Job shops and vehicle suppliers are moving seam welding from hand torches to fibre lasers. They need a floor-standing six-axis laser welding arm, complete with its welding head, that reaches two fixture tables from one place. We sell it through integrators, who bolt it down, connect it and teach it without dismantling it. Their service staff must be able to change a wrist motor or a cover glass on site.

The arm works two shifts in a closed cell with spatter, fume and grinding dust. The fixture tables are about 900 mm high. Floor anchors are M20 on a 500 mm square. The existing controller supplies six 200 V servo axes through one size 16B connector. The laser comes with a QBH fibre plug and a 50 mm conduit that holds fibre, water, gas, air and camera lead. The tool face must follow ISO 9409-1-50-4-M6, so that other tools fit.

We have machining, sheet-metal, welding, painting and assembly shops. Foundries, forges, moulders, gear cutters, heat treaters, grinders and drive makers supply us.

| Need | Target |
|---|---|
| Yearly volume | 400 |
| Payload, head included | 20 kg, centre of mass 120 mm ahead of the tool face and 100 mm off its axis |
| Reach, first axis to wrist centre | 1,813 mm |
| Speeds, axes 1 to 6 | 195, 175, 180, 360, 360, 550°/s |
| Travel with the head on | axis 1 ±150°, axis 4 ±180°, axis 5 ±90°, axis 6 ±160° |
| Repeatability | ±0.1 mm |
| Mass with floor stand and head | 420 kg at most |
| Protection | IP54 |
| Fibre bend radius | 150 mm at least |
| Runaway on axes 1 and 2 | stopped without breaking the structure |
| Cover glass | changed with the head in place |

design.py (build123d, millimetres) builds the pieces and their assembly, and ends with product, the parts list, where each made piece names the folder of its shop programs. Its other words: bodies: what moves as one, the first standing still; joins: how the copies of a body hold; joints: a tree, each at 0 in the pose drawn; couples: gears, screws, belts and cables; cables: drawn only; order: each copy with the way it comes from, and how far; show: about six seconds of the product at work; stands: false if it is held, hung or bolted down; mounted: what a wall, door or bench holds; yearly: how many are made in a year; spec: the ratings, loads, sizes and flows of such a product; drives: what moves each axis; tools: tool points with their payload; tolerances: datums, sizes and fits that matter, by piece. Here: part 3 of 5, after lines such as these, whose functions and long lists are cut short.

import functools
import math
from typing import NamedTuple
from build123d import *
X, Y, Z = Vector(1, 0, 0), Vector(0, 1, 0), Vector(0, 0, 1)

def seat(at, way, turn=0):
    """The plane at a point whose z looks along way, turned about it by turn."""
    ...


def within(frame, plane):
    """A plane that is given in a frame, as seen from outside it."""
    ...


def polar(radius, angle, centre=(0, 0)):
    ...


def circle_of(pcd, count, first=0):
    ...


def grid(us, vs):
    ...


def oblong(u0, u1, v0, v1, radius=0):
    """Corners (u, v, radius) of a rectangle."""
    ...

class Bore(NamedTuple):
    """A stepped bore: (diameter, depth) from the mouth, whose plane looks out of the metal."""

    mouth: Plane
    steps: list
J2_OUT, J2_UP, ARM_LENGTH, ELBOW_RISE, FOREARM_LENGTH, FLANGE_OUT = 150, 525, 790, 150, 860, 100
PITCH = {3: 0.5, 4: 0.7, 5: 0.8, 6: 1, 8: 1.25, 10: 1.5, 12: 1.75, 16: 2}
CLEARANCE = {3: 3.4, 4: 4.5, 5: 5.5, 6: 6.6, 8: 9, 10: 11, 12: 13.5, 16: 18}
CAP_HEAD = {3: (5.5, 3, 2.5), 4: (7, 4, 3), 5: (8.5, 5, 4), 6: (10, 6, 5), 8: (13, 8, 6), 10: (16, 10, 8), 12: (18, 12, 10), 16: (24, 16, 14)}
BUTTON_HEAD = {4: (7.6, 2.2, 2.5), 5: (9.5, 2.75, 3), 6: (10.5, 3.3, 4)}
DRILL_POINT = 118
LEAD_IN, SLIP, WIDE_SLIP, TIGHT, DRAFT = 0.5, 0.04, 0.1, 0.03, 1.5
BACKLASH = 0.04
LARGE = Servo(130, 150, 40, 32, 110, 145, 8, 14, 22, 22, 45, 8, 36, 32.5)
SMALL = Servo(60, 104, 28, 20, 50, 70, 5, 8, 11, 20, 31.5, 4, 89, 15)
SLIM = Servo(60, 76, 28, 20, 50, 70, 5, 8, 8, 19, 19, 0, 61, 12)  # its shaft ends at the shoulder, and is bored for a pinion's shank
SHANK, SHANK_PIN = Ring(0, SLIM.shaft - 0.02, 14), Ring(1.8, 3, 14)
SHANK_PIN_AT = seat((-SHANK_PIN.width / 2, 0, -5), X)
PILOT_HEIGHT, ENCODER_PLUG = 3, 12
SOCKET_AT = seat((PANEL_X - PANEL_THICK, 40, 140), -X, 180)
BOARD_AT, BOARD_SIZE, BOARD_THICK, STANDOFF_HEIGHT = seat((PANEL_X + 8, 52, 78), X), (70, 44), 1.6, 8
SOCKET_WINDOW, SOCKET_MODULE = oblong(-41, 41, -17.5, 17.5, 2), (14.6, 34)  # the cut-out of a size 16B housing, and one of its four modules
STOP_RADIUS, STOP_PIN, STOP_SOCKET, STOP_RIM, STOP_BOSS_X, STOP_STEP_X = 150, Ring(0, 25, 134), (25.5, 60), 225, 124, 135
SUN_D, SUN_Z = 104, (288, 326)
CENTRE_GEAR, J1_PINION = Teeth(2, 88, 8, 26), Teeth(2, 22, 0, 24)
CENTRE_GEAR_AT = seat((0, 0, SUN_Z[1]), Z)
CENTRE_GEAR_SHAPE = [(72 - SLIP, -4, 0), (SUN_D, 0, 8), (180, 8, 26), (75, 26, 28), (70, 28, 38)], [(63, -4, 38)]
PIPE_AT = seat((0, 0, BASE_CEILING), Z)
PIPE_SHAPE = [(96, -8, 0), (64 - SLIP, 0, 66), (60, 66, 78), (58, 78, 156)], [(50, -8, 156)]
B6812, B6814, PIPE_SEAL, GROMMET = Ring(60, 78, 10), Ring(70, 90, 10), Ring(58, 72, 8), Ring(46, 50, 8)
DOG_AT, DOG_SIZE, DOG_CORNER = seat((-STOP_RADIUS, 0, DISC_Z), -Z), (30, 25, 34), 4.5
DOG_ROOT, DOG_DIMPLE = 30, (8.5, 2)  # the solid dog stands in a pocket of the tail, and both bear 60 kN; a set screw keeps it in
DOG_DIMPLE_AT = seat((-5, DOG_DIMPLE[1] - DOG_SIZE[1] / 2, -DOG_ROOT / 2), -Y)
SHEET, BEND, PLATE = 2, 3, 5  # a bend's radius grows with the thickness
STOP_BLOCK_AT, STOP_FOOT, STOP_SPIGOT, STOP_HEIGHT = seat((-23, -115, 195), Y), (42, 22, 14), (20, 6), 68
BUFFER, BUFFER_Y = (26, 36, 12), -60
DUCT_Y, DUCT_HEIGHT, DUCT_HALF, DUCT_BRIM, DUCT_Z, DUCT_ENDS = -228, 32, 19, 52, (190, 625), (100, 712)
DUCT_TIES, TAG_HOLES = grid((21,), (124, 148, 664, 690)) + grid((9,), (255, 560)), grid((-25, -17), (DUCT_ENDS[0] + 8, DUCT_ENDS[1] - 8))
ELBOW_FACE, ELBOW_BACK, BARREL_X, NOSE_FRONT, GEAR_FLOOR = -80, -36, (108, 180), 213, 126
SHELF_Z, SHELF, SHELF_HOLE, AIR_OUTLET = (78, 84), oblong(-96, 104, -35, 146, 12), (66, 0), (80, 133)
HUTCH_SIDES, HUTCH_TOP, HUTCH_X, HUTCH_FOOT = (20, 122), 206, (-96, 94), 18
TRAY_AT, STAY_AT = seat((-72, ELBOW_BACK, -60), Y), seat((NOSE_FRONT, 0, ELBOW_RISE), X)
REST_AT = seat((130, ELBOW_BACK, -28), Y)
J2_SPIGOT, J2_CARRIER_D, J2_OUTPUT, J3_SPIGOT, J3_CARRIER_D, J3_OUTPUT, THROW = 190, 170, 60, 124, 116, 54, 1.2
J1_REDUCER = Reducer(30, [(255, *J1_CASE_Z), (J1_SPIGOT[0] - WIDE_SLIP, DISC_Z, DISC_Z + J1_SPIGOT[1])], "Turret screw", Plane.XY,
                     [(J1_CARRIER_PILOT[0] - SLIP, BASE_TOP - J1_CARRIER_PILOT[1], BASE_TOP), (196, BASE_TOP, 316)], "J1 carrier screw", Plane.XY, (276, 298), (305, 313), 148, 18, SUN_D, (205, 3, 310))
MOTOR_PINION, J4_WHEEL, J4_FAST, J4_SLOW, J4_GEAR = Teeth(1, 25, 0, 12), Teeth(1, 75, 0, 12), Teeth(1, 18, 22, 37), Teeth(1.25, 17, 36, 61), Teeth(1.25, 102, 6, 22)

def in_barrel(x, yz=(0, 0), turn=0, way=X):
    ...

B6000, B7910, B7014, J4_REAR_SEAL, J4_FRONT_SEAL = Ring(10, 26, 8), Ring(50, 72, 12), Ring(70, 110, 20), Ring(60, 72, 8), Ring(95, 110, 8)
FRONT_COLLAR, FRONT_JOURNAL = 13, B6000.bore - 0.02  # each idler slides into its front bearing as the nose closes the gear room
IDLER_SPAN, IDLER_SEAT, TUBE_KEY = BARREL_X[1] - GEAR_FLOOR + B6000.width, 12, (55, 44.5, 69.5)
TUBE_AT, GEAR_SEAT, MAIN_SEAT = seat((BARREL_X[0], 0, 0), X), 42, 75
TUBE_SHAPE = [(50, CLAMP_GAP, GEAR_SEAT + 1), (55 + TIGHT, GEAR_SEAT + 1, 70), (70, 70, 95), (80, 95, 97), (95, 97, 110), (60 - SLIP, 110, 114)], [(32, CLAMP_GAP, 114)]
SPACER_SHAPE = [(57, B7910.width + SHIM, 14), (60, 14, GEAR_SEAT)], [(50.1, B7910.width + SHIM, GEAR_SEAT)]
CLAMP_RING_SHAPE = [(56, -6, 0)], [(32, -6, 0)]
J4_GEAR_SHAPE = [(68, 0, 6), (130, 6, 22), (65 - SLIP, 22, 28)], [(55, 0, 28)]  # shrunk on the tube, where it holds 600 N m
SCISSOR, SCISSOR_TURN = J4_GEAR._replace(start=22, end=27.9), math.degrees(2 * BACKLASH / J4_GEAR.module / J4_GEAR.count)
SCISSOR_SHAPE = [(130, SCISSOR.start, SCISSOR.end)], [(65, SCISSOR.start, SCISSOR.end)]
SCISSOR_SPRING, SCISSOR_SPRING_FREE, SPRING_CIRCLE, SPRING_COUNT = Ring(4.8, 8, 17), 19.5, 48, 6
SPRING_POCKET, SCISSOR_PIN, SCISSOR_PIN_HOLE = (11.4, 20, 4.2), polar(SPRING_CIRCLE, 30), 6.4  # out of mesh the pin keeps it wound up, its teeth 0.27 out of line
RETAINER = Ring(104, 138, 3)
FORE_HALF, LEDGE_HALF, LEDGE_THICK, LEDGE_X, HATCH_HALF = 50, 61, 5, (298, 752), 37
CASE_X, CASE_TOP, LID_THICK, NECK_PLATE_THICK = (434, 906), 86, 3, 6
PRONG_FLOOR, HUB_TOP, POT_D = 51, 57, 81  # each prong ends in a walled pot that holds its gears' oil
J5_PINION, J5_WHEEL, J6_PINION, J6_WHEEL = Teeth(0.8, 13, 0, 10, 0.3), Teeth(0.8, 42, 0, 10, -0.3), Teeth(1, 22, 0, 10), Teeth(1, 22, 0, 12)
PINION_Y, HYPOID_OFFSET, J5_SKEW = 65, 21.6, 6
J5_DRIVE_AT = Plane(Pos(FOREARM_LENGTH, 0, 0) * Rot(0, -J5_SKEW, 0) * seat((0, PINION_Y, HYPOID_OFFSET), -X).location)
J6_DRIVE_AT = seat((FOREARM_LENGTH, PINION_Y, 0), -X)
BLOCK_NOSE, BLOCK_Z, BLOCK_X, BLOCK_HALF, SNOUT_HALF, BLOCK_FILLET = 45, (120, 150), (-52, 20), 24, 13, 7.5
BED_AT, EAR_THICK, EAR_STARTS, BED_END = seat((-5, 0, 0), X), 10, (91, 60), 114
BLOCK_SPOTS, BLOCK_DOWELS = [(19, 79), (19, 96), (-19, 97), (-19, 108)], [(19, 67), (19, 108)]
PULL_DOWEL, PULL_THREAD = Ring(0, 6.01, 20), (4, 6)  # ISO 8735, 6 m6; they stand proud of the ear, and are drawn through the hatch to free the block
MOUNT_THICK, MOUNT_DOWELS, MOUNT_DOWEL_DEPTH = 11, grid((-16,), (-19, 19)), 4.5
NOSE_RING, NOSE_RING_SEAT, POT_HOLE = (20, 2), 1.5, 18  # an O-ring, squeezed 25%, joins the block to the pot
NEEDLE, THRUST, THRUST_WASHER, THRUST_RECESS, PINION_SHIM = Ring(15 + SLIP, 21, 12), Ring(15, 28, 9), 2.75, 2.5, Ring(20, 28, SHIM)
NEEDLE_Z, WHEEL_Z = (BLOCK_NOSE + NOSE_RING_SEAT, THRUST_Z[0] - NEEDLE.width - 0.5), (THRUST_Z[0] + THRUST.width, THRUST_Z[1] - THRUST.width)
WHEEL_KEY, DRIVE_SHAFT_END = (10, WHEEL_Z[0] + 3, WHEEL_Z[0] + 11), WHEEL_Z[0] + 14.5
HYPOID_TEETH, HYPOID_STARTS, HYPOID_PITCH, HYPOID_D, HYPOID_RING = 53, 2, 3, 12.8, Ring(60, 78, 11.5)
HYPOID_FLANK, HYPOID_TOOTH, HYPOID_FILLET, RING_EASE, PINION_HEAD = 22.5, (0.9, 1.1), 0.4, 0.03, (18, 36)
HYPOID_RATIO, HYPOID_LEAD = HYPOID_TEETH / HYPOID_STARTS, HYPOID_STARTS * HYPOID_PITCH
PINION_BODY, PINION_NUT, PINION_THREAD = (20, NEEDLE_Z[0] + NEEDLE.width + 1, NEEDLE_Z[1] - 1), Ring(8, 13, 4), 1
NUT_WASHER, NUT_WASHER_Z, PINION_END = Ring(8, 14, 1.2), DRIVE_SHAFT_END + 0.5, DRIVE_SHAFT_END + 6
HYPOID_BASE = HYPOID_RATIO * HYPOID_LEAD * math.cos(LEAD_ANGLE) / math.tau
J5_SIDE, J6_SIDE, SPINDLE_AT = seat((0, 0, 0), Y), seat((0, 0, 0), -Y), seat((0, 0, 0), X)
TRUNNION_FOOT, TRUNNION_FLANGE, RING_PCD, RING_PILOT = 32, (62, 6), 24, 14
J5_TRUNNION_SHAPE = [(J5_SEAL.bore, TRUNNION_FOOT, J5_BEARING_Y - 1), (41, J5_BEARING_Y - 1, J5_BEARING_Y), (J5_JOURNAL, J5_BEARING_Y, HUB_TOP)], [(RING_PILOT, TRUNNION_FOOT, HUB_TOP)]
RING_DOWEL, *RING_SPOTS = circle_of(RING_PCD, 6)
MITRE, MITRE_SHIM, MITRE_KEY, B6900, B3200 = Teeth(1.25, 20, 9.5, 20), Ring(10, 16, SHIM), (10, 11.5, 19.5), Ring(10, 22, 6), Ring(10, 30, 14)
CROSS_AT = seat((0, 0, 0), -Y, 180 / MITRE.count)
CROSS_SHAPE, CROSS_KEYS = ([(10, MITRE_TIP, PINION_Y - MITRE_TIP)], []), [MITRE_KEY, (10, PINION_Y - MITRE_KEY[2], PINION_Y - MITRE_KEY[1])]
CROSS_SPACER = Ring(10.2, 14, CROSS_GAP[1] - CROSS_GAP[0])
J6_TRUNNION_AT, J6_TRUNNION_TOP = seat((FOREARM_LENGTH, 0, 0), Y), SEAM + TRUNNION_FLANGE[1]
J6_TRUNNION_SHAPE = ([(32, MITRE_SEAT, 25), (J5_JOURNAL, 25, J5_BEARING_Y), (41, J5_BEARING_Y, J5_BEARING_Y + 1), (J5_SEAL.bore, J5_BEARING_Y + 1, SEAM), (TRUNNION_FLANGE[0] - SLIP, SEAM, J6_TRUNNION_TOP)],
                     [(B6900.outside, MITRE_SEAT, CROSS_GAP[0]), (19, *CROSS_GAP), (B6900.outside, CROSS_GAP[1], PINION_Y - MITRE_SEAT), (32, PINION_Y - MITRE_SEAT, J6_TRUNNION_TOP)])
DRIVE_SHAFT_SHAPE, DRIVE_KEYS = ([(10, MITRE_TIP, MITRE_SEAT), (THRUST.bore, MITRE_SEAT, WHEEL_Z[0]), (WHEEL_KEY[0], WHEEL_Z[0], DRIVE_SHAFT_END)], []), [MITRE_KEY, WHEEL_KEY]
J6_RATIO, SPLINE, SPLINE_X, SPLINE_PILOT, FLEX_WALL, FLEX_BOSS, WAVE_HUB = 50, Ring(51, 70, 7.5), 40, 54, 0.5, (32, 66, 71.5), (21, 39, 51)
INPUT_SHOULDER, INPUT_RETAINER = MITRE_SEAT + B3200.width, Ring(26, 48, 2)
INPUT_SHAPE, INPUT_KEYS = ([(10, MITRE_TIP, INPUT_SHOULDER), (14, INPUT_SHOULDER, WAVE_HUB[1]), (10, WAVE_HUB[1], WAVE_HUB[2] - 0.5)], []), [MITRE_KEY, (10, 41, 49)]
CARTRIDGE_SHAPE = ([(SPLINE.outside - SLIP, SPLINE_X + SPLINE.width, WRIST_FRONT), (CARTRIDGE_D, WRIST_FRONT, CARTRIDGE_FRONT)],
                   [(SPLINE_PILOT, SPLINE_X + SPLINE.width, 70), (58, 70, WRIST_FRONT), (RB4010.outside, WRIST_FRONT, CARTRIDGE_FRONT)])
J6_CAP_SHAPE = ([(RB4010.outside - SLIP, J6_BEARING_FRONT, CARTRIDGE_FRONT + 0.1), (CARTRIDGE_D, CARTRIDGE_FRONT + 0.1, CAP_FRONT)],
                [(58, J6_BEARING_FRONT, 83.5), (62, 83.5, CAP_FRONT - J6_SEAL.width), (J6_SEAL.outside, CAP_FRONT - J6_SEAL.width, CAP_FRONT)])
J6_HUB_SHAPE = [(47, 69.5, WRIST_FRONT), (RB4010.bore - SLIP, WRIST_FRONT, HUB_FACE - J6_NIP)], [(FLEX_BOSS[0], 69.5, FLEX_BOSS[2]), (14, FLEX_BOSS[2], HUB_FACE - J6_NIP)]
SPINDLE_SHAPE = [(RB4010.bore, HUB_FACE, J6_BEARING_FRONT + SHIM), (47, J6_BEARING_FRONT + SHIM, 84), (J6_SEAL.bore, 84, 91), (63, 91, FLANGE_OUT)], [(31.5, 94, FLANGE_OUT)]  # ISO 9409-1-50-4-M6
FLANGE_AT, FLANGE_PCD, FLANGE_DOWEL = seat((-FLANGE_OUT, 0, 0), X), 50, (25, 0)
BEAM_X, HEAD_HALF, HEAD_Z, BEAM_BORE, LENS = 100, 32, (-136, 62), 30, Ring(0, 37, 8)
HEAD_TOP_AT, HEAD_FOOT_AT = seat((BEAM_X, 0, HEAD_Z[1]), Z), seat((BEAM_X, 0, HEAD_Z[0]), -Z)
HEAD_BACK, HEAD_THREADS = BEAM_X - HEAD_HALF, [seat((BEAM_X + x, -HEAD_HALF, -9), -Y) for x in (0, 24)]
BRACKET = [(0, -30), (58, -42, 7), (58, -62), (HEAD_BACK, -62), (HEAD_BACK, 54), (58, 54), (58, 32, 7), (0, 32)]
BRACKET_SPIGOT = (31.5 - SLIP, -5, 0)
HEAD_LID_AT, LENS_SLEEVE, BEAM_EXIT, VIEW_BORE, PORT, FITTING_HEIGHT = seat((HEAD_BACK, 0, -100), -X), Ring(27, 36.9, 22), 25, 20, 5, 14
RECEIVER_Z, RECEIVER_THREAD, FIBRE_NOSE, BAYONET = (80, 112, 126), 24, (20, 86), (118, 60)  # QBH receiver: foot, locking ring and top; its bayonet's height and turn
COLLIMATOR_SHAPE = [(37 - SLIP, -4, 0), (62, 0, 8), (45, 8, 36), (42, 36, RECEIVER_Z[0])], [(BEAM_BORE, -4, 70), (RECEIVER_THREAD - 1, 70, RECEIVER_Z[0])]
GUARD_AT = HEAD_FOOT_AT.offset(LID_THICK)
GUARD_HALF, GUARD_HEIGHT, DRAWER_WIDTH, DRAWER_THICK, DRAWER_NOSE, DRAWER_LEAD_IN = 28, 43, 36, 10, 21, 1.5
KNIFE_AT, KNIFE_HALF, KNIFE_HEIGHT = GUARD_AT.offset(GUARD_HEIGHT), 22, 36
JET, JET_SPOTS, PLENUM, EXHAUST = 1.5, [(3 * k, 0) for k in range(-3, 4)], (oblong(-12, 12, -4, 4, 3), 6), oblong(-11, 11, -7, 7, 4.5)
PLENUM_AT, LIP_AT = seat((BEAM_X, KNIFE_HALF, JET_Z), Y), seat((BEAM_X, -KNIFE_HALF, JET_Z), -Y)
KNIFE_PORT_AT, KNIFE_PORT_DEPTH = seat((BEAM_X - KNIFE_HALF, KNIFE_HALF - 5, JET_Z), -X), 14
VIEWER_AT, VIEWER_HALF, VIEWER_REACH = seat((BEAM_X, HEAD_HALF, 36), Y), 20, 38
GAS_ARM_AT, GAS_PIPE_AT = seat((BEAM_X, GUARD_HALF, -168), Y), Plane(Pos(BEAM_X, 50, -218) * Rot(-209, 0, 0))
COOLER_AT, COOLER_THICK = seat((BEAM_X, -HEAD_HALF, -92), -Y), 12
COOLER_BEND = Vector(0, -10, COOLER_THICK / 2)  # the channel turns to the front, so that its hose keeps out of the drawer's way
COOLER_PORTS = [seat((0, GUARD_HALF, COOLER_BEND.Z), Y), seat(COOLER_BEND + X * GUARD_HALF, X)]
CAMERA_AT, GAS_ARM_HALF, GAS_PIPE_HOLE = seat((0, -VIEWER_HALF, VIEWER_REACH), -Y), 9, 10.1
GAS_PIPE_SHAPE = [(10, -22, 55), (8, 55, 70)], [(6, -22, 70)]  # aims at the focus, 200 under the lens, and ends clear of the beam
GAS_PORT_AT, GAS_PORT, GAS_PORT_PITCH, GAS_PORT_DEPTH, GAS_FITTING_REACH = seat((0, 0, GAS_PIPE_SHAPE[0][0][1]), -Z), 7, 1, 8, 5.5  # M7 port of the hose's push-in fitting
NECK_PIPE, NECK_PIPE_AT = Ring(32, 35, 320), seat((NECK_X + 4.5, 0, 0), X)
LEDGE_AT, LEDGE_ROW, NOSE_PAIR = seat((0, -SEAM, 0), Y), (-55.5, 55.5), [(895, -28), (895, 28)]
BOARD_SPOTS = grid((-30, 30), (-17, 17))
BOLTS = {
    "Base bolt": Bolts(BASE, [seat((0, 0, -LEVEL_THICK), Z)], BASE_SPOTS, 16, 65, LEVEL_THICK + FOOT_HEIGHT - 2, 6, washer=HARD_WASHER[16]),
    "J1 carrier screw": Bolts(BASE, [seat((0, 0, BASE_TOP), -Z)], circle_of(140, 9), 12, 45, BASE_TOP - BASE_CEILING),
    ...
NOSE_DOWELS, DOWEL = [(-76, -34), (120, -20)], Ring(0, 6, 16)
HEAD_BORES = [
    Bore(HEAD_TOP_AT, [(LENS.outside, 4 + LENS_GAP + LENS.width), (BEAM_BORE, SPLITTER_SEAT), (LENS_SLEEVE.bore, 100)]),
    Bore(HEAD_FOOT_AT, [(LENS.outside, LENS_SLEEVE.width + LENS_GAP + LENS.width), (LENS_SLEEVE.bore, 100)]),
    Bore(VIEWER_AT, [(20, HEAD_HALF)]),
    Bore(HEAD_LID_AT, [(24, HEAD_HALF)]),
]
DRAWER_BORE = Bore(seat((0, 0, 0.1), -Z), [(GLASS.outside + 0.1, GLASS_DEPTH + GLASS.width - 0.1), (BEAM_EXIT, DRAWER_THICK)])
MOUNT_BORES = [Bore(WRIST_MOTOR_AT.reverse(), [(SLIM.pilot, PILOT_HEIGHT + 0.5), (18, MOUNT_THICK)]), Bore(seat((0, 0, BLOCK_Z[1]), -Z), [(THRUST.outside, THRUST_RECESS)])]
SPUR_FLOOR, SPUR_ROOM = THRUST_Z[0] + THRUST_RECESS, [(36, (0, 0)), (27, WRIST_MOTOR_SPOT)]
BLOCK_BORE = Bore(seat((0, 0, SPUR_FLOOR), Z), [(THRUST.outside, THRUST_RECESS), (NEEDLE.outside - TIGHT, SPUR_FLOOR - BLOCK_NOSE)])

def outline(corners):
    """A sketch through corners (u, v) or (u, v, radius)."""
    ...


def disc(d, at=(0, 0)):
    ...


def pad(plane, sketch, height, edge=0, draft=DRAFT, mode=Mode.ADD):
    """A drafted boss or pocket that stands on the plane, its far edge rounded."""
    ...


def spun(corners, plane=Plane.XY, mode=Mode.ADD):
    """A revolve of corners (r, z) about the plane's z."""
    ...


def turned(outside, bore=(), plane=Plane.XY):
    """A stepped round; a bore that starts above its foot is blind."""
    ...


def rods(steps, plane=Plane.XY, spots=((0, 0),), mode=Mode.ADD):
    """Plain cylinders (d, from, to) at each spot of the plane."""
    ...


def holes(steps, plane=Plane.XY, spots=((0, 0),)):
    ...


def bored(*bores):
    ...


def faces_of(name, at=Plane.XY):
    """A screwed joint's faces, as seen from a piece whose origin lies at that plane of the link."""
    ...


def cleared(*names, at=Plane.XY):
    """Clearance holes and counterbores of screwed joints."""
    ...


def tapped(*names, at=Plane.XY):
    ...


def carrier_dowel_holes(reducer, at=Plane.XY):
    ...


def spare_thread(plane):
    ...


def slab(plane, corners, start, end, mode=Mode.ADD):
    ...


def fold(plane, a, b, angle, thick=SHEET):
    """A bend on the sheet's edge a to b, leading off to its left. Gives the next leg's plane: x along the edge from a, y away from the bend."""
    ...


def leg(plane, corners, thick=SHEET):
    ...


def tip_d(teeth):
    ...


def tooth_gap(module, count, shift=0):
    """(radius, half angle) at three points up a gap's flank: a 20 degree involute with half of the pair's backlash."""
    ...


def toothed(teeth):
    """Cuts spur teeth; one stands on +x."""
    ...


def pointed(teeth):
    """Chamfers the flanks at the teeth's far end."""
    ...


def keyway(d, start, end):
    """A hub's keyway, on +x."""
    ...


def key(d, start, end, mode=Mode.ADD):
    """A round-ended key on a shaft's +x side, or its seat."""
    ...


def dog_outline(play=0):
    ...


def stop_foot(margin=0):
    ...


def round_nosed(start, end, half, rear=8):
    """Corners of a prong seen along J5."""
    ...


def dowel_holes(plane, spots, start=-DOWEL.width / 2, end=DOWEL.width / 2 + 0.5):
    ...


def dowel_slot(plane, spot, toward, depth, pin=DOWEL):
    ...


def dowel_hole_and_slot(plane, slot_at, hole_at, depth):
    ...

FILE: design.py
def make_harness_duct():
    with BuildPart() as duct:
        top, half, length = Plane.XZ.offset(DUCT_HEIGHT - DUCT_Y - SHEET), DUCT_HALF - BEND, DUCT_Z[1] - DUCT_Z[0]
        leg(top, oblong(-half, half, *DUCT_ENDS))
        leg(top, oblong(-32, 32, DUCT_ENDS[0], DUCT_ENDS[0] + 66, 8))
        leg(top, oblong(-32, 32, DUCT_ENDS[1] - 66, DUCT_ENDS[1], 8))
        for way, (a, b) in ((-1, DUCT_Z), (1, DUCT_Z[::-1])):
            wall, drop = fold(top, (way * half, a), (way * half, b), -90), DUCT_HEIGHT - 2 * (SHEET + BEND)
            leg(wall, oblong(0, length, 0, drop))
            brim = DUCT_BRIM - DUCT_HALF - SHEET - BEND
            leg(fold(wall, (0, drop), (length, drop), 90), [(0, 0), (length, 0), (length, brim, 6), (0, brim, 6)])
        for (x, z), way in grid(DUCT_TIES, (1, -1)):
            slab(top, oblong(way * x - 1.5, way * x + 1.5, z - 3, z + 3, 1), 0, SHEET, Mode.SUBTRACT)
        holes([(3, 0, SHEET)], top, TAG_HOLES)
        cleared("Duct screw")
    return duct.part


def make_elbow_shelf():
    with BuildPart() as shelf:
        slab(Plane.XY, SHELF, *SHELF_Z)
        holes([(GROMMET.outside, *SHELF_Z)], spots=[SHELF_HOLE])
        holes([(12, *SHELF_Z)], spots=[AIR_OUTLET])
        cleared("Shelf screw")
        tapped("Hutch screw")
    return shelf.part


def j4_cover_half(way):
    """Half of the J4 motor's cover: roof, wall and foot."""
    with BuildPart() as half:
        back, middle, length = SHEET + BEND, sum(HUTCH_SIDES) / 2, HUTCH_X[1] - HUTCH_X[0]
        top, drop, foot = Plane.XY.offset(HUTCH_TOP - SHEET), HUTCH_TOP - SHELF_Z[1] - 2 * back, (10, 94)
        eaves, place = HUTCH_SIDES[way > 0] - way * back, lambda u: u if way > 0 else length - u
        leg(top, oblong(*HUTCH_X, middle, eaves))
        side = fold(top, *[(x, eaves) for x in HUTCH_X[::way]], -90)
        wall = [(0, 0), (length, 0), (length, 12, 4), (length - 34, drop - 32, 4), (foot[1], drop - 32, 4), (foot[1], drop), (foot[0], drop), (foot[0], drop - 4), (0, drop - 4, 3)]
        leg(side, [(place(u), *rest) for u, *rest in wall])
        a, b = sorted(map(place, foot))
        leg(fold(side, (a, drop), (b, drop), 90), [(0, 0), (b - a, 0), (b - a, HUTCH_FOOT, 5), (0, HUTCH_FOOT, 5)])
        cleared("Hutch screw")
    return half.part


def make_j4_cover_left():
    return j4_cover_half(1)


def make_j4_cover_right():
    return j4_cover_half(-1)


def make_j4_cover_back():
    with BuildPart() as back:
        slab(Plane.XY, oblong(*HUTCH_SIDES, SHELF_Z[1] + 10, HUTCH_TOP, SHEET + BEND), 0, SHEET)
    return back.part


def make_cable_tray():
    with BuildPart() as tray:
        leg(Plane.XY, [(-20, -24, 5), (20, -24, 5), (20, 68), (-20, 68)], PLATE)
        leg(fold(Plane.XY, (-20, 68), (20, 68), 90, PLATE), [(0, 0), (40, 0), (40, 22), (120, 22, 8), (120, 122, 8), (0, 122, 8)], PLATE)
        cleared("Tray screw", at=TRAY_AT)
    return tray.part


def make_harness_stay():
    with BuildPart() as stay:
        leg(Plane.XY, [(40, -102, 5), (40, -76, 5), (-99, -76), (-99, -102)], PLATE)
        leg(fold(Plane.XY, (-99, -102), (-99, -76), 90, PLATE), [(0, 0), (26, 0), (26, 4), (62, 4, 4), (62, 32, 8), (22, 32, 8), (-26, 20, 6), (-26, 4, 6), (0, 4)], PLATE)
        cleared("Stay screw", at=STAY_AT)
    return stay.part


def make_harness_rest():
    with BuildPart() as rest:
        leg(Plane.XY, [(0, 0), (26, 0), (-17, 44, 5), (-31, 31, 5)])
        leg(fold(Plane.XY, (26, 0), (0, 0), 90), [(0, 0), (26, 0), (26, 12), (0, 38, 8), (-72, 38, 8), (-72, 6, 8), (0, 6)])
        cleared("Rest screw", at=REST_AT)
    return rest.part


def make_seal_retainer():
    with BuildPart() as retainer:
        rods([(RETAINER.outside, 0, RETAINER.width)])
        Hole(RETAINER.bore / 2)
        cleared("Retainer screw", at=in_barrel(NOSE_FRONT))
    return retainer.part


def make_neck_plate():
    with BuildPart() as plate:
        slab(Plane.XY, oblong(LEDGE_X[0], CASE_X[0] - 1, -LEDGE_HALF, LEDGE_HALF, 10), 0, NECK_PLATE_THICK)
        tapped("Neck plate screw", at=LEDGE_AT.offset(-NECK_PLATE_THICK))
    return plate.part


def make_gear_case_lid():
    with BuildPart() as lid:
        slab(Plane.XY, round_nosed(CASE_X[0] + 30, FOREARM_LENGTH + 49, 49), 0, LID_THICK)
        cleared("Lid screw", at=J5_SIDE.offset(CASE_TOP))
    return lid.part


# ======== Gears, shafts and other machined pieces


def round_piece(shape, *cleared_for, at=Plane.XY):
    with BuildPart() as piece:
        turned(*shape)
        cleared(*cleared_for, at=at)
    return piece.part


def sleeve_shape(ring):
    return [(ring.outside, 0, ring.width)], [(ring.bore, 0, ring.width)] * bool(ring.bore)


def gear_shape(teeth, bore):
    return [(tip_d(teeth), 0, teeth.end)], [(bore, 0, teeth.end)]

def wheel_shape(teeth):
    """A wrist drive's wheel fills the room between the thrust bearings, and its hub carries the rear one."""
    width, length = WHEEL_Z[1] - WHEEL_Z[0], NUT_WASHER_Z - WHEEL_Z[0]
    shoulder = [(THRUST.outside, teeth.end, width)] if teeth.end < width else []
    return [(tip_d(teeth), 0, teeth.end), *shoulder, (THRUST.bore, width, length)], [(WHEEL_KEY[0], 0, length)]


def shank_shape(teeth):
    return [(SHANK.outside, -SHANK.width, 0), (tip_d(teeth), 0, teeth.end)], []


def shank_pinion(teeth):
    with BuildPart() as pinion:
        turned(*shank_shape(teeth))
        toothed(teeth)
        holes([(SHANK_PIN.outside, 0, SHANK_PIN.width)], SHANK_PIN_AT)
    return pinion.part


def keyed_gear(teeth, shape):
    with BuildPart() as gear:
        turned(*shape)
        toothed(teeth)
        keyway(*shape[1][0])
    return gear.part


def idler_shape(teeth):
    journal, width = B6000.bore, B6000.width
    return [(journal, 0, width), (IDLER_SEAT + TIGHT, width, teeth.start), (tip_d(teeth), teeth.start, teeth.end), (FRONT_COLLAR, teeth.end, IDLER_SPAN), (FRONT_JOURNAL, IDLER_SPAN, IDLER_SPAN + width)], []


def idler_key(teeth):
    return IDLER_SEAT, teeth.start - 12, teeth.start - 2


def idler(teeth):
    with BuildPart() as shaft:
        turned(*idler_shape(teeth))
        toothed(teeth)
        key(*idler_key(teeth), Mode.SUBTRACT)
    return shaft.part


def make_cable_pipe():
    return round_piece(PIPE_SHAPE, "Pipe screw", at=PIPE_AT)


def make_neck_pipe():
    return make_plain_ring(NECK_PIPE)


def make_j1_stop_pin():
    return round_piece(sleeve_shape(STOP_PIN))


def spigot(d, length):
    r = (d - SLIP) / 2
    spun([(0, 0), (r, 0), (r, LEAD_IN - length), (r - LEAD_IN, -length), (0, -length)])


def make_j1_stop_dog():
    with BuildPart() as dog:
        slab(Plane.XY, dog_outline(WIDE_SLIP), -DOG_ROOT, DOG_SIZE[2])
        chamfer(dog.edges().group_by(Axis.Z)[0], LEAD_IN)
        holes([(DOG_DIMPLE[0], 0, DOG_DIMPLE[1])], DOG_DIMPLE_AT)
    return dog.part


def make_j2_stop_block():
    """J2's peak torque presses a buffer with 18 kN: 19 MPa in the buffer, 190 MPa in the post and 7 kN on a screw."""
    with BuildPart() as block:
        slab(Plane.XY, stop_foot(), 0, STOP_FOOT[2])
        flanks = [tuple(flank.from_local_coords((0, way * BUFFER[1] / 2)))[:2] for flank in faces_of("Buffer screw", STOP_BLOCK_AT) for way in (1, -1)]
        slab(Plane.XY, flanks, STOP_FOOT[2], STOP_HEIGHT)
        spigot(*STOP_SPIGOT)
        cleared("J2 stop screw", at=STOP_BLOCK_AT)
        tapped("Buffer screw", at=STOP_BLOCK_AT)
    return block.part


def make_centre_gear():
    with BuildPart() as gear:
        turned(*CENTRE_GEAR_SHAPE)
        toothed(CENTRE_GEAR)
        cleared("Centre gear screw", at=CENTRE_GEAR_AT)
    return gear.part


def make_j1_pinion():
    return keyed_gear(J1_PINION, gear_shape(J1_PINION, LARGE.shaft))


def make_motor_pinion():
    return keyed_gear(MOTOR_PINION, gear_shape(MOTOR_PINION, SMALL.shaft))


def make_j4_wheel():
    return keyed_gear(J4_WHEEL, gear_shape(J4_WHEEL, IDLER_SEAT))


def make_j4_fast_shaft():
    return idler(J4_FAST)


def make_j4_slow_shaft():
    with BuildPart() as shaft:
        add(idler(J4_SLOW))
        pointed(J4_SLOW)
    return shaft.part


def spring_pockets(way):
    """Each spring lies half in the gear and half in the scissor gear, and bears on one with each end."""
    (width, length, depth), end = SPRING_POCKET, way * SCISSOR_SPRING.width / 2
    for k in range(SPRING_COUNT):
        slab(seat((0, 0, SCISSOR.start), Z, k * 360 / SPRING_COUNT), oblong(SPRING_CIRCLE - width / 2, SPRING_CIRCLE + width / 2, end, end - way * length, 1.6), -depth, depth, Mode.SUBTRACT)


def make_j4_gear():
    with BuildPart() as gear:
        add(keyed_gear(J4_GEAR, J4_GEAR_SHAPE))
        spring_pockets(-1)
        dowel_holes(Plane.XY, [SCISSOR_PIN], SCISSOR.end - DOWEL.width, SCISSOR.start)
    return gear.part


def make_j4_scissor_gear():
    with BuildPart() as gear:
        turned(*SCISSOR_SHAPE)
        toothed(SCISSOR)
        spring_pockets(1)
        holes([(SCISSOR_PIN_HOLE, SCISSOR.start, SCISSOR.end)], spots=[SCISSOR_PIN])
    return gear.part


def make_scissor_spring():
    return make_plain_ring(SCISSOR_SPRING)


def make_j4_tube():
    with BuildPart() as tube:
        turned(*TUBE_SHAPE)
        key(*TUBE_KEY, Mode.SUBTRACT)
        cleared("Neck screw", at=TUBE_AT)
        tapped("Clamp ring screw", at=TUBE_AT)
    return tube.part


def make_j4_spacer():
    return round_piece(SPACER_SHAPE)


def make_j4_clamp_ring():
    return round_piece(CLAMP_RING_SHAPE, "Clamp ring screw", at=TUBE_AT)


def make_j5_pinion():
    return shank_pinion(J5_PINION)


def make_j5_wheel():
    return keyed_gear(J5_WHEEL, wheel_shape(J5_WHEEL))


def make_j6_pinion():
    return shank_pinion(J6_PINION)


def make_j6_wheel():
    return keyed_gear(J6_WHEEL, wheel_shape(J6_WHEEL))


def make_wrist_motor_mount():
    with BuildPart() as mount:
        (low, high), half = BLOCK_X, SLIM.frame / 2
        slab(Plane.XY, [(low, -half, 3), (9, -half, 3), (high, -BLOCK_HALF, 3), (high, BLOCK_HALF, 3), (9, half, 3), (low, half, 3)], BLOCK_Z[1], BLOCK_Z[1] + MOUNT_THICK)
        bored(*MOUNT_BORES)
        tapped("J5 motor screw", "J5 tie screw", at=J5_DRIVE_AT)
        cleared("J5 mount screw", at=J5_DRIVE_AT)
        dowel_hole_and_slot(Plane.XY.offset(BLOCK_Z[1]), *MOUNT_DOWELS, MOUNT_DOWEL_DEPTH + 0.3)
    return mount.part


def make_pinion_block():
    with BuildPart() as block:
        slab(Plane.XY, oblong(*BLOCK_X, -BLOCK_HALF, BLOCK_HALF), *BLOCK_Z)
        side = lambda way, z: [(way * SNOUT_HALF, BLOCK_NOSE), (way * SNOUT_HALF, z, BLOCK_FILLET), (way * BLOCK_HALF, z), (way * BLOCK_HALF, SPUR_FLOOR)]
        slab(Plane.YZ, side(-1, BLOCK_Z[0]) + side(1, BLOCK_Z[0])[::-1], -SNOUT_HALF, SNOUT_HALF)
        slab(BED_AT, side(-1, EAR_STARTS[0]) + side(1, EAR_STARTS[1])[::-1], 0, EAR_THICK)
        for d, spot in SPUR_ROOM:
            holes([(d, SPUR_FLOOR, BLOCK_Z[1])], spots=[spot])
        bored(BLOCK_BORE)
        holes([(NOSE_RING[0] + 2 * NOSE_RING[1], BLOCK_NOSE, BLOCK_NOSE + NOSE_RING_SEAT)])
        cleared("J5 block screw", "J5 tie screw", at=J5_DRIVE_AT)
        tapped("J5 mount screw", at=J5_DRIVE_AT)
        dowel_hole_and_slot(BED_AT, *BLOCK_DOWELS[::-1], EAR_THICK)
        dowel_holes(Plane.XY.offset(BLOCK_Z[1]), MOUNT_DOWELS, MOUNT_DOWEL_DEPTH - DOWEL.width)
    return block.part


def keyed_shaft(shape, seats, *end_screws, at):
    with BuildPart() as shaft:
        turned(*shape)
        for size in seats:
            key(*size, Mode.SUBTRACT)
        tapped(*end_screws, at=at)
    return shaft.part


def make_j6_drive_shaft():
    return keyed_shaft(DRIVE_SHAFT_SHAPE, DRIVE_KEYS, "Drive mitre screw", "J6 wheel screw", at=J6_DRIVE_AT)


def make_cross_shaft():
    return keyed_shaft(CROSS_SHAPE, CROSS_KEYS, "Cross mitre screw", at=CROSS_AT)


def make_j6_input_shaft():
    return keyed_shaft(INPUT_SHAPE, INPUT_KEYS, "Input mitre screw", "Wave generator screw", at=SPINDLE_AT)


def make_cross_spacer():
    return round_piece(sleeve_shape(CROSS_SPACER))


def make_j5_trunnion():
    with BuildPart() as trunnion:
        turned(*J5_TRUNNION_SHAPE)
        cleared("J5 ring screw", at=J5_SIDE)
        dowel_holes(Plane.XY, [RING_DOWEL], TRUNNION_FOOT, HUB_TOP)
    return trunnion.part


def make_j6_trunnion():
    with BuildPart() as trunnion:
        turned(*J6_TRUNNION_SHAPE)
        tapped("Trunnion screw", at=J6_TRUNNION_AT)
    return trunnion.part


def make_input_retainer():
    with BuildPart() as retainer:
        add(make_plain_ring(INPUT_RETAINER))
        cleared("Input retainer screw", at=SPINDLE_AT.offset(INPUT_SHOULDER))
    return retainer.part


def make_j6_cartridge():
    with BuildPart() as cartridge:
        turned(*CARTRIDGE_SHAPE)
        cleared("Cartridge screw", at=SPINDLE_AT)
        tapped("Spline screw", at=SPINDLE_AT)
    return cartridge.part


def make_j6_cap():
    return round_piece(J6_CAP_SHAPE, "Cartridge screw", at=SPINDLE_AT)


def make_j6_hub():
    return round_piece(J6_HUB_SHAPE, "Flexspline screw", at=FLANGE_AT)


def make_tool_flange():
    with BuildPart() as flange:
        turned(*SPINDLE_SHAPE)
        tapped("Flexspline screw", "Flange screw", at=FLANGE_AT)
        holes([(DOWEL.outside, FLANGE_OUT - 8, FLANGE_OUT)], spots=[FLANGE_DOWEL])
    return flange.part


# ======== Welding head


def make_head_bracket():
    with BuildPart() as bracket:
        slab(Plane.XZ, BRACKET, -HEAD_HALF, HEAD_HALF)
        turned([BRACKET_SPIGOT], plane=SPINDLE_AT)  # ISO 9409-1-50-4-M6
        rods([(BRACKET_SPIGOT[0], -1, 0)], SPINDLE_AT)
        holes([(20, BRACKET_SPIGOT[1], HEAD_BACK)], SPINDLE_AT)
        holes([(DOWEL.outside, 0, 9)], SPINDLE_AT, [FLANGE_DOWEL])
        cleared("Flange screw", "Head screw")
    return bracket.part


def make_head_body():
    with BuildPart() as body:
        slab(Plane.XY, oblong(HEAD_BACK, BEAM_X + HEAD_HALF, -HEAD_HALF, HEAD_HALF), *HEAD_Z)
        bored(*HEAD_BORES)
        tapped("Head screw", "Head lid screw", "Collimator screw", "Guard screw", "Cooler screw", "Viewer screw", "Splitter screw")
        for plane in HEAD_THREADS:
            spare_thread(plane)
    return body.part


def square(half, radius=0):
    return oblong(-half, half, -half, half, radius)


def make_head_lid():
    with BuildPart() as lid:
        slab(Plane.XY, oblong(-HEAD_HALF, HEAD_HALF, -34, 34, 4), 0, LID_THICK)
        cleared("Head lid screw", at=HEAD_LID_AT)
    return lid.part


def make_collimator_tube():
    with BuildPart() as tube:
        turned(*COLLIMATOR_SHAPE)
        cleared("Collimator screw", at=HEAD_TOP_AT)
        holes([(RECEIVER_THREAD, *COLLIMATOR_SHAPE[1][1][1:])])  # M24 x 1 for the QBH receiver
    return tube.part


def make_lens_sleeve():
    return round_piece(sleeve_shape(LENS_SLEEVE))


def make_lens_plate():
    with BuildPart() as plate:  # the lens sleeve's seat, and the roof of the drawer's pocket
        slab(Plane.XY, square(GUARD_HALF, 1), 0, LID_THICK)
        Hole(BEAM_EXIT / 2)
        cleared("Guard screw", at=HEAD_FOOT_AT)
    return plate.part


def make_glass_housing():
    with BuildPart() as housing:
        slab(Plane.XY, square(GUARD_HALF), 0, GUARD_HEIGHT)
        side = [(DRAWER_WIDTH / 2, -DRAWER_NOSE - 1, 7.5), (DRAWER_WIDTH / 2, GUARD_HALF - DRAWER_LEAD_IN, 0), (DRAWER_WIDTH / 2 + 1, GUARD_HALF, 0)]
        slab(Plane.XY, side + [(-x, y, r) for x, y, r in side[::-1]], 0, DRAWER_THICK, Mode.SUBTRACT)
        Hole(BEAM_EXIT / 2)
        cleared("Guard screw", at=GUARD_AT)
        tapped("Knife screw", "Gas arm screw", "Drawer screw", at=GUARD_AT)
    return housing.part


def make_glass_drawer():
    with BuildPart() as drawer:
        half, play = DRAWER_WIDTH / 2 - 0.1, 0.1
        slab(Plane.YZ, [(-DRAWER_NOSE, play), (GUARD_HALF + 6, play), (GUARD_HALF + 6, 22), (GUARD_HALF, 22), (GUARD_HALF, DRAWER_THICK - play), (-DRAWER_NOSE, DRAWER_THICK - play)], -half, half)
        chamfer(drawer.edges().filter_by(Axis.X).group_by(Axis.Y)[0], DRAWER_LEAD_IN)
        slab(Plane.XY, [(-half, -DRAWER_NOSE, 8), (half, -DRAWER_NOSE, 8), (half, 2 * GUARD_HALF), (-half, 2 * GUARD_HALF)], 0, GUARD_HEIGHT, Mode.INTERSECT)
        bored(DRAWER_BORE)
        cleared("Drawer screw", at=GUARD_AT)
    return drawer.part


def hose_port(plane, depth):
    r = (PORT - PITCH[PORT]) / 2
    holes([(PORT, -6, 0)], plane)
    spun([(0, 0), (r, 0), (r, -depth), (0, -depth - r / math.tan(math.radians(DRILL_POINT / 2)))], plane, Mode.SUBTRACT)


def knife_faces():
    """The air knife's faces with the plenum, the exhaust and the port."""
    return [Plane(KNIFE_AT.location.inverse() * plane.location) for plane in (PLENUM_AT, LIP_AT, KNIFE_PORT_AT)]


def make_air_knife():
    with BuildPart() as knife:
        slab(Plane.XY, square(KNIFE_HALF), 0, KNIFE_HEIGHT)
        Hole(BEAM_EXIT / 2)
        inlet, outlet, port = knife_faces()
        slab(inlet, PLENUM[0], -PLENUM[1], 0, Mode.SUBTRACT)
        holes([(JET, -KNIFE_HALF, 0)], inlet, JET_SPOTS)
        slab(outlet, EXHAUST, -KNIFE_HALF, 0, Mode.SUBTRACT)
        hose_port(port, KNIFE_PORT_DEPTH)
        cleared("Knife screw", at=KNIFE_AT)
        tapped("Knife lip screw", "Plenum screw", at=KNIFE_AT)
    return knife.part


def make_plenum_lid():
    with BuildPart() as lid:
        slab(Plane.XY, oblong(-KNIFE_HALF, KNIFE_HALF, -12, 12, 3), 0, LID_THICK)
        cleared("Plenum screw", at=PLENUM_AT)
    return lid.part


def make_knife_lip():
    with BuildPart() as lip:
        slab(Plane.XY, oblong(-KNIFE_HALF, KNIFE_HALF, -17, 17, 3), 0, LID_THICK)
        slab(Plane.XY, EXHAUST, 0, LID_THICK, Mode.SUBTRACT)
        cleared("Knife lip screw", at=LIP_AT)
    return lip.part


def make_water_cooler():
    with BuildPart() as cooler:
        slab(Plane.XY, square(GUARD_HALF), 0, COOLER_THICK)
        for port in COOLER_PORTS:
            hose_port(port, (port.origin - COOLER_BEND).length + 2)
        cleared("Cooler screw", at=COOLER_AT)
    return cooler.part


def make_viewer_block():
    with BuildPart() as viewer:
        slab(Plane.XY, square(VIEWER_HALF), 0, VIEWER_REACH + VIEWER_HALF)
        holes([(VIEW_BORE, 0, VIEWER_REACH + 14)])
        holes([(VIEW_BORE, -8, 0), (VIEW_BORE - 1, -VIEWER_HALF, 0)], CAMERA_AT)  # M20 x 1 for the camera's lens
        cleared("Viewer screw", at=VIEWER_AT)
        tapped("Mirror screw", at=VIEWER_AT)
    return viewer.part


def make_gas_arm():
    with BuildPart() as arm:
        clamp = [tuple(GAS_PIPE_AT.from_local_coords((0, *corner)))[1:] for corner in ((10, -10), (-10, -10), (-10, 10), (10, 10))]
        slab(Plane.YZ, [(GUARD_HALF, -156), (36, -156), (36, -184, 4), (clamp[0][0], -184, 4), (*clamp[0], 4), *clamp[1:], (clamp[3][0], -194, 4), (GUARD_HALF, -194)], BEAM_X - GAS_ARM_HALF, BEAM_X + GAS_ARM_HALF)
        holes([(GAS_PIPE_HOLE, -10, 10)], GAS_PIPE_AT)
        cleared("Gas arm screw")
        tapped("Gas pipe screw")
    return arm.part


def make_gas_pipe():
    with BuildPart() as pipe:
        turned(GAS_PIPE_SHAPE[0])
        holes(GAS_PIPE_SHAPE[1])
        holes([(GAS_PORT, -GAS_PORT_DEPTH, 0)], GAS_PORT_AT)
    return pipe.part


def make_battery_board():
    with BuildPart() as board:
        Box(*BOARD_SIZE, BOARD_THICK, align=(Align.CENTER, Align.CENTER, Align.MIN))
        with Locations(*BOARD_SPOTS):
            Hole(1.6)
    return board.part


# ======== Bought parts


@functools.cache
def make_screw(kind, d, length):
    across, high, socket = {"ISO4762": CAP_HEAD, "ISO7380": BUTTON_HEAD, "ISO4026": {d: (d, 0, d / 2)}}[kind][d]
    crown = [(across / 2, 0.9 * high), (0.44 * across, high)] if kind == "ISO4762" else [(across / 2, 0.2 * high), (0.42 * across, 0.62 * high), (0.24 * across, high)]
    head = [(across / 2, 0), *crown] if high else []
    with BuildPart() as screw:
        spun([(0, -length), (d / 2 - 0.4, -length), (d / 2, 0.4 - length), (d / 2, 0), *head, (0, high)])
        with BuildSketch(Plane.XY.offset(high)):
            RegularPolygon(socket / 2, 6, major_radius=False)
        extrude(amount=-0.55 * (high or d), mode=Mode.SUBTRACT)
    return screw.part


@functools.cache
def make_plain_ring(ring):
    with BuildPart() as plain:
        Cylinder(ring.outside / 2, ring.width, align=(Align.CENTER, Align.CENTER, Align.MIN))
        if ring.bore:
            Hole(ring.bore / 2)
    return plain.part


def make_pull_dowel():
    with BuildPart() as dowel:
        turned(*sleeve_shape(PULL_DOWEL))
        holes([(PULL_THREAD[0], PULL_DOWEL.width - PULL_THREAD[1], PULL_DOWEL.width)])
    return dowel.part


def make_pinion_nut():
    with BuildPart() as nut:
        with BuildSketch():
            RegularPolygon(PINION_NUT.outside / 2, 6, major_radius=False)
            Circle(7.3, mode=Mode.INTERSECT)
            Circle(PINION_NUT.bore / 2, mode=Mode.SUBTRACT)
        extrude(amount=PINION_NUT.width)
    return nut.part


def make_bearing_ring(ring, which):
    track = ring.bore + 0.32 * (ring.outside - ring.bore)
    with BuildPart() as part:
        if which == "inner":
            add(make_plain_ring(ring._replace(outside=track)))
        else:
            add(make_plain_ring(ring._replace(bore=track + 0.06)))
            shield = ring.outside - 0.3 * (ring.outside - ring.bore)
            holes([(shield, 0, 0.3), (shield, ring.width - 0.3, ring.width)])
    return part.part


def make_thrust_ring(which):
    """The housing washer with its rollers, or the shaft washer."""
    with BuildPart() as ring:
        level = THRUST.width - THRUST_WASHER
        span, bore = ((0, level), THRUST.bore + 1) if which == "housing" else ((level, THRUST.width), THRUST.bore)
        rods([(THRUST.outside, *span)])
        holes([(bore, *span)])
    return ring.part


def make_lip_seal(ring):
    r, rim, width = ring.bore / 2, ring.outside / 2, ring.width
    with BuildPart() as seal:
        spun([(r + 1, 0), (rim, 0), (rim, width), (rim - 1, width), (rim - 1, 1.2), (r + 1.8, 1.2), (r + 1.2, 0.8 * width), (r, 0.8 * width), (r, 0.6 * width)])
    return seal.part


def make_o_ring(bore, cord):
    with BuildPart() as ring:
        Torus((bore + cord) / 2, cord / 2)
    return ring.part


def make_key(d, start, end):
    with BuildPart() as part:
        key(d, 0, end - start)
    return part.part


def motor_outline(servo):
    """The frame's octagon, which clears the flange screws."""
    half = servo.frame / 2
    flat = (servo.pcd / 2 - CAP_HEAD[servo.screw][0] / 2 - 1.5) * math.sqrt(2) - half
    return [(*polar(math.hypot(half, flat), side + way * math.degrees(math.atan2(flat, half))), 2) for side in range(0, 360, 90) for way in (-1, 1)]


def motor_socket(servo):
    """The foot and the size of the socket for power and brake."""
    return seat((servo.frame / 2, 0, -servo.socket), X), servo.plug


def encoder_socket(servo):
    return seat((0.4 * servo.frame, 0, -servo.stator - servo.brake - 0.4 * servo.cap), X), ENCODER_PLUG


def plug_outlet(foot, size):
    return within(foot, seat((-1.1 * size, 0, 0.6 * size), -X))


def plugged(foot, size):
    """A keyed socket with its lead's angled plug latched on, as one"""
    slab(foot, square(0.45 * size, 1), -3, 0.3 * size)
    slab(foot, square(size / 2, 2), 0.25 * size, 0.95 * size)
    rods([(0.6 * size, -size, 0)], plug_outlet(foot, size))


def make_stator(servo):
    with BuildPart() as stator:
        slab(Plane.XY, square(servo.frame / 2, 4), -servo.flange, 0)
        slab(Plane.XY, motor_outline(servo), -servo.stator, -servo.flange)
        turned([(servo.pilot - SLIP, -1, PILOT_HEIGHT)])
        plugged(*motor_socket(servo))
        holes([(servo.shaft + 6.06, -servo.stator, PILOT_HEIGHT), (servo.frame / 2, 12 - servo.stator, -12)])
        holes([(CLEARANCE[servo.screw], -servo.flange, 0)], spots=circle_of(servo.pcd, 4, 45))
    return stator.part


def make_rotor(servo):
    with BuildPart() as rotor:
        rods([(servo.shaft + 6, -servo.stator - servo.brake - 6, servo.shoulder), (servo.frame / 2 - 1, 12.05 - servo.stator, -12.05), (servo.shaft, 0, servo.tip)])
        if servo.end_screw:
            key(servo.shaft, servo.shoulder + 1, servo.tip - 1)
            holes([(servo.end_screw, servo.tip - 2.5 * servo.end_screw, servo.tip)])
        else:
            end = Plane.XY.offset(servo.shoulder)
            bored(Bore(end, [(servo.shaft, SHANK.width + 0.5)]))
            holes([(SHANK_PIN.outside, -1, SHANK_PIN.width + 1)], within(end, SHANK_PIN_AT))
    return rotor.part


def make_brake(servo):
    with BuildPart() as brake:
        slab(Plane.XY, motor_outline(servo), -servo.stator - servo.brake, -servo.stator)
        Hole(servo.shaft / 2 + 3.5, 400)
    return brake.part


def make_encoder(servo):
    with BuildPart() as encoder:
        back = seat((0, 0, -servo.stator - servo.brake), -Z)
        pad(back, disc(0.8 * servo.frame), servo.cap, 5, 4)
        plugged(*encoder_socket(servo))
        holes([(servo.shaft + 7, 0, 8)], back)
    return encoder.part


def make_reducer_case(reducer):
    with BuildPart() as case:
        turned(reducer.case)
        holes([(reducer.carrier[-1][0] + 0.06, reducer.case[0][1], reducer.case[-1][2]), (reducer.carrier[-1][0] + 9, reducer.discs[0] - 0.04, reducer.discs[1] + 0.04)])
        bore, cord, z = reducer.o_ring
        spun(oblong(bore / 2, bore / 2 + cord, z - 0.7 * cord, z + 0.7 * cord), mode=Mode.SUBTRACT)
        (tapped if reducer is J1_REDUCER else cleared)(reducer.case_screws, at=reducer.case_at)
    return case.part


def make_reducer_carrier(reducer):
    d, (foot, top), size = reducer.carrier[-1][0], (reducer.carrier[0][1], reducer.carrier[-1][2]), reducer.crank_d
    with BuildPart() as carrier:
        turned(reducer.carrier)
        holes([(d + 1, *reducer.discs)])
        rods([(1.4 * size, *reducer.discs)], spots=circle_of(reducer.crank_pcd, 3, 60))  # posts
        holes([(size, *crank_span(reducer)), (reducer.crank_pcd - reducer.sun_d + 1, reducer.planets[0] - 0.5, reducer.planets[1] + 0.5)], spots=circle_of(reducer.crank_pcd, 3))
        holes([(reducer.sun_d + 2, max(foot, reducer.planets[0] - 50), top), (min(reducer.sun_d, 70), foot, top)])
        tapped(reducer.carrier_screws, at=reducer.carrier_at)
        carrier_dowel_holes(reducer, reducer.carrier_at)
    return carrier.part


def crank_span(reducer):
    return min(reducer.discs[0] - 3, reducer.planets[0]), max(reducer.discs[1] + 3, reducer.planets[1])


def make_reducer_crank(reducer):
    with BuildPart() as crank:
        middle = sum(reducer.discs) / 2
        rods([(reducer.crank_d, *crank_span(reducer)), (reducer.crank_pcd - reducer.sun_d - 1, *reducer.planets)])
        rods([(reducer.crank_d + 6, reducer.discs[0], middle)], spots=[(THROW, 0)])
        rods([(reducer.crank_d + 6, middle, reducer.discs[1])], spots=[(-THROW, 0)])
    return crank.part


def make_reducer_disc(reducer):
    with BuildPart() as plate:
        with BuildSketch():
            Circle(reducer.carrier[-1][0] / 2 + 3)
            with PolarLocations(reducer.carrier[-1][0] / 2 + 4, 40):
                Circle(3, mode=Mode.SUBTRACT)
            Circle(reducer.sun_d / 2 + 3, mode=Mode.SUBTRACT)
            with PolarLocations(reducer.crank_pcd / 2, 3):
                Circle(reducer.crank_d / 2 + 3, mode=Mode.SUBTRACT)
            with PolarLocations(reducer.crank_pcd / 2, 3, 60):
                Circle(0.7 * reducer.crank_d + 2, mode=Mode.SUBTRACT)
        extrude(amount=(reducer.discs[1] - reducer.discs[0]) / 2 - 0.5)
    return plate.part

def make_j1_sun():
    with BuildPart() as sun:
        turned([(SUN_D, *SUN_Z)], [(B6812.outside - TIGHT, SUN_Z[0], SUN_Z[0] + B6812.width), (72, SUN_Z[0] + B6812.width, SUN_Z[1])])
        tapped("Centre gear screw")
    return sun.part


def make_input_gear(servo, reducer, screw):
    with BuildPart() as gear:
        end = servo.tip + BOLTS[screw].grip
        turned([(servo.shaft + 14, servo.shoulder, servo.tip + 5), (reducer.sun_d, servo.tip + 5, end)], [(servo.shaft, servo.shoulder, servo.tip + 1), (CLEARANCE[servo.end_screw], servo.tip + 1, end)])
        keyway(servo.shaft, servo.shoulder, servo.tip)
    return gear.part


def hypoid_gap(height):
    """Half the width of a gap in the hypoid pair, at a height over its pitch line."""
    return HYPOID_PITCH / 4 + BACKLASH / 4 + height * math.tan(math.radians(HYPOID_FLANK))


def make_hypoid_pinion():
    (tip, root), (high, deep), r = PINION_HEAD, HYPOID_TOOTH, HYPOID_D / 2
    section = Plane.XZ * outline([(r + h, way * hypoid_gap(h), HYPOID_FILLET * (h < 0)) for way in (1, -1) for h in (-deep, high + 0.4)[::way]])
    groove = Solid.sweep(section.face(), Edge.make_helix(HYPOID_LEAD, HYPOID_LEAD, r, lefthand=True), is_frenet=True)
    with BuildPart() as pinion:
        turned([(2 * (r + high), tip, root + 3), (THRUST.bore, root + 3, PINION_BODY[1]), PINION_BODY, (THRUST.bore, PINION_BODY[2], WHEEL_Z[0]),
                (WHEEL_KEY[0], WHEEL_Z[0], DRIVE_SHAFT_END), (PINION_NUT.bore, DRIVE_SHAFT_END, PINION_END)])
        for z, start in grid(range(tip - HYPOID_LEAD, root, HYPOID_LEAD), range(0, 360, 360 // HYPOID_STARTS)):
            add(Pos(0, 0, z + HYPOID_LEAD / 4) * Rot(0, 0, start - 90) * groove, mode=Mode.SUBTRACT)
        key(*WHEEL_KEY, Mode.SUBTRACT)
    return pinion.part


def ring_gap(height):
    """A gap between two of the ring gear's teeth, at a height over its pitch plane."""
    first, last = (math.sqrt((d / 2) ** 2 - HYPOID_BASE**2) for d in (HYPOID_RING.bore - 3, HYPOID_RING.outside + 3))
    runs = [first + k * (last - first) / 6 for k in range(7)]
    spot = lambda run, aside: polar(run + aside, math.degrees(run / HYPOID_BASE) - 90, polar(HYPOID_BASE, math.degrees(run / HYPOID_BASE)))
    left, right = ([(*spot(run, way * (hypoid_gap(height) + RING_EASE)), PINION_Y + HYPOID_D / 2 - height) for run in runs] for way in (1, -1))
    return Wire([Edge.make_spline(left), Edge.make_line(left[-1], right[-1]), Edge.make_spline(right[::-1]), Edge.make_line(right[0], left[0])])


def make_j5_ring_gear():
    high, deep = HYPOID_TOOTH
    face = PINION_Y + HYPOID_D / 2 - high
    with BuildPart() as ring:
        turned([(RING_PILOT - SLIP, HUB_TOP - 4, HUB_TOP), (36, HUB_TOP, face + 3), (HYPOID_RING.outside - 2, face + 3, face + HYPOID_RING.width)])
        spun(oblong(HYPOID_RING.bore / 2, HYPOID_RING.outside / 2, face, face + HYPOID_RING.width - 1))
        with PolarLocations(0, HYPOID_TEETH):
            add(Solid.make_loft([ring_gap(high + 0.1), ring_gap(-deep)], ruled=True), mode=Mode.SUBTRACT)
        cleared("J5 ring screw", at=J5_SIDE)
        dowel_slot(Plane.XY.offset(HUB_TOP), RING_DOWEL, (0, 0), DOWEL.width / 2 + 0.5)
    return ring.part


def make_circular_spline():
    with BuildPart() as spline:
        front = SPLINE_X + SPLINE.width
        turned([(SPLINE.outside - WIDE_SLIP, SPLINE_X, front), (SPLINE_PILOT - SLIP, front, front + 2.5)], [(SPLINE.bore + 0.06, SPLINE_X, front + 2.5)])
        cleared("Spline screw", at=SPINDLE_AT)
    return spline.part


def make_flexspline():
    with BuildPart() as cup:
        floor = FLEX_BOSS[2] - 3
        rods([(SPLINE.bore, SPLINE_X, floor)])
        holes([(SPLINE.bore - 2 * FLEX_WALL, SPLINE_X, floor - FLEX_WALL)])
        rods([(FLEX_BOSS[0] - SLIP, *FLEX_BOSS[1:])])
        holes([(16, *FLEX_BOSS[1:])])
        cleared("Flexspline screw", at=FLANGE_AT)
    return cup.part


def make_wave_generator():
    with BuildPart() as generator:
        hub, start, end = WAVE_HUB
        turned([(hub, start, start + 2), (SPLINE.bore - 2 * FLEX_WALL - 0.06, start + 2, end - 2), (hub, end - 2, end)], [(B3200.bore, start, end)])
        keyway(B3200.bore, start, end)
    return generator.part


def make_mitre_gear():
    with BuildPart() as gear:
        pitch_r, bore = MITRE.module * MITRE.count / 2, MITRE_KEY[0]
        cone = pitch_r * math.sqrt(2)
        spun([(bore / 2, MITRE.start), (8.4, MITRE.start), (9.6, 8.4), (13.3, 11.7), (11, 14), (9, 14), (9, MITRE.end), (bore / 2, MITRE.end)])
        flank = tooth_gap(MITRE.module, MITRE.count * math.sqrt(2))
        flank.insert(0, (cone - 1.25 * MITRE.module, flank[0][1]))
        corners = [polar(r, way * angle, (-cone, 0)) for way in (1, -1) for r, angle in flank[::way]]
        sections = [Plane((pitch_r * f, 0, pitch_r * f), (1, 0, -1), (1, 0, 1)) * outline([(u * f, v * f) for u, v in corners]) for f in (0.62, 1.05)]
        gap = loft(sections, ruled=True, mode=Mode.PRIVATE)
        with PolarLocations(0, MITRE.count, 180 / MITRE.count):
            add(gap, mode=Mode.SUBTRACT)
        keyway(bore, MITRE.start, MITRE.end)
    return gear.part


def make_base_socket():
    with BuildPart() as socket:
        slab(Plane.XY, oblong(-56.5, 56.5, -21, 21, 4), 0, 4)
        slab(Plane.XY, oblong(-42, 42, -20, 20, 4), 4, 26)
        with GridLocations(SOCKET_MODULE[0] + 0.4, 0, 4, 1):
            Box(*SOCKET_MODULE, 14, align=(Align.CENTER, Align.CENTER, Align.MAX))
        rods([(9, -46, 46)], seat((0, 25, 24), X))  # locking lever
        for side in (-46, 42):
            slab(Plane.YZ, [(-6, 12, 3), (29, 19, 3), (29, 29, 3), (-6, 38, 3)], side, side + 4)
        cleared("Socket screw", at=SOCKET_AT)
    return socket.part
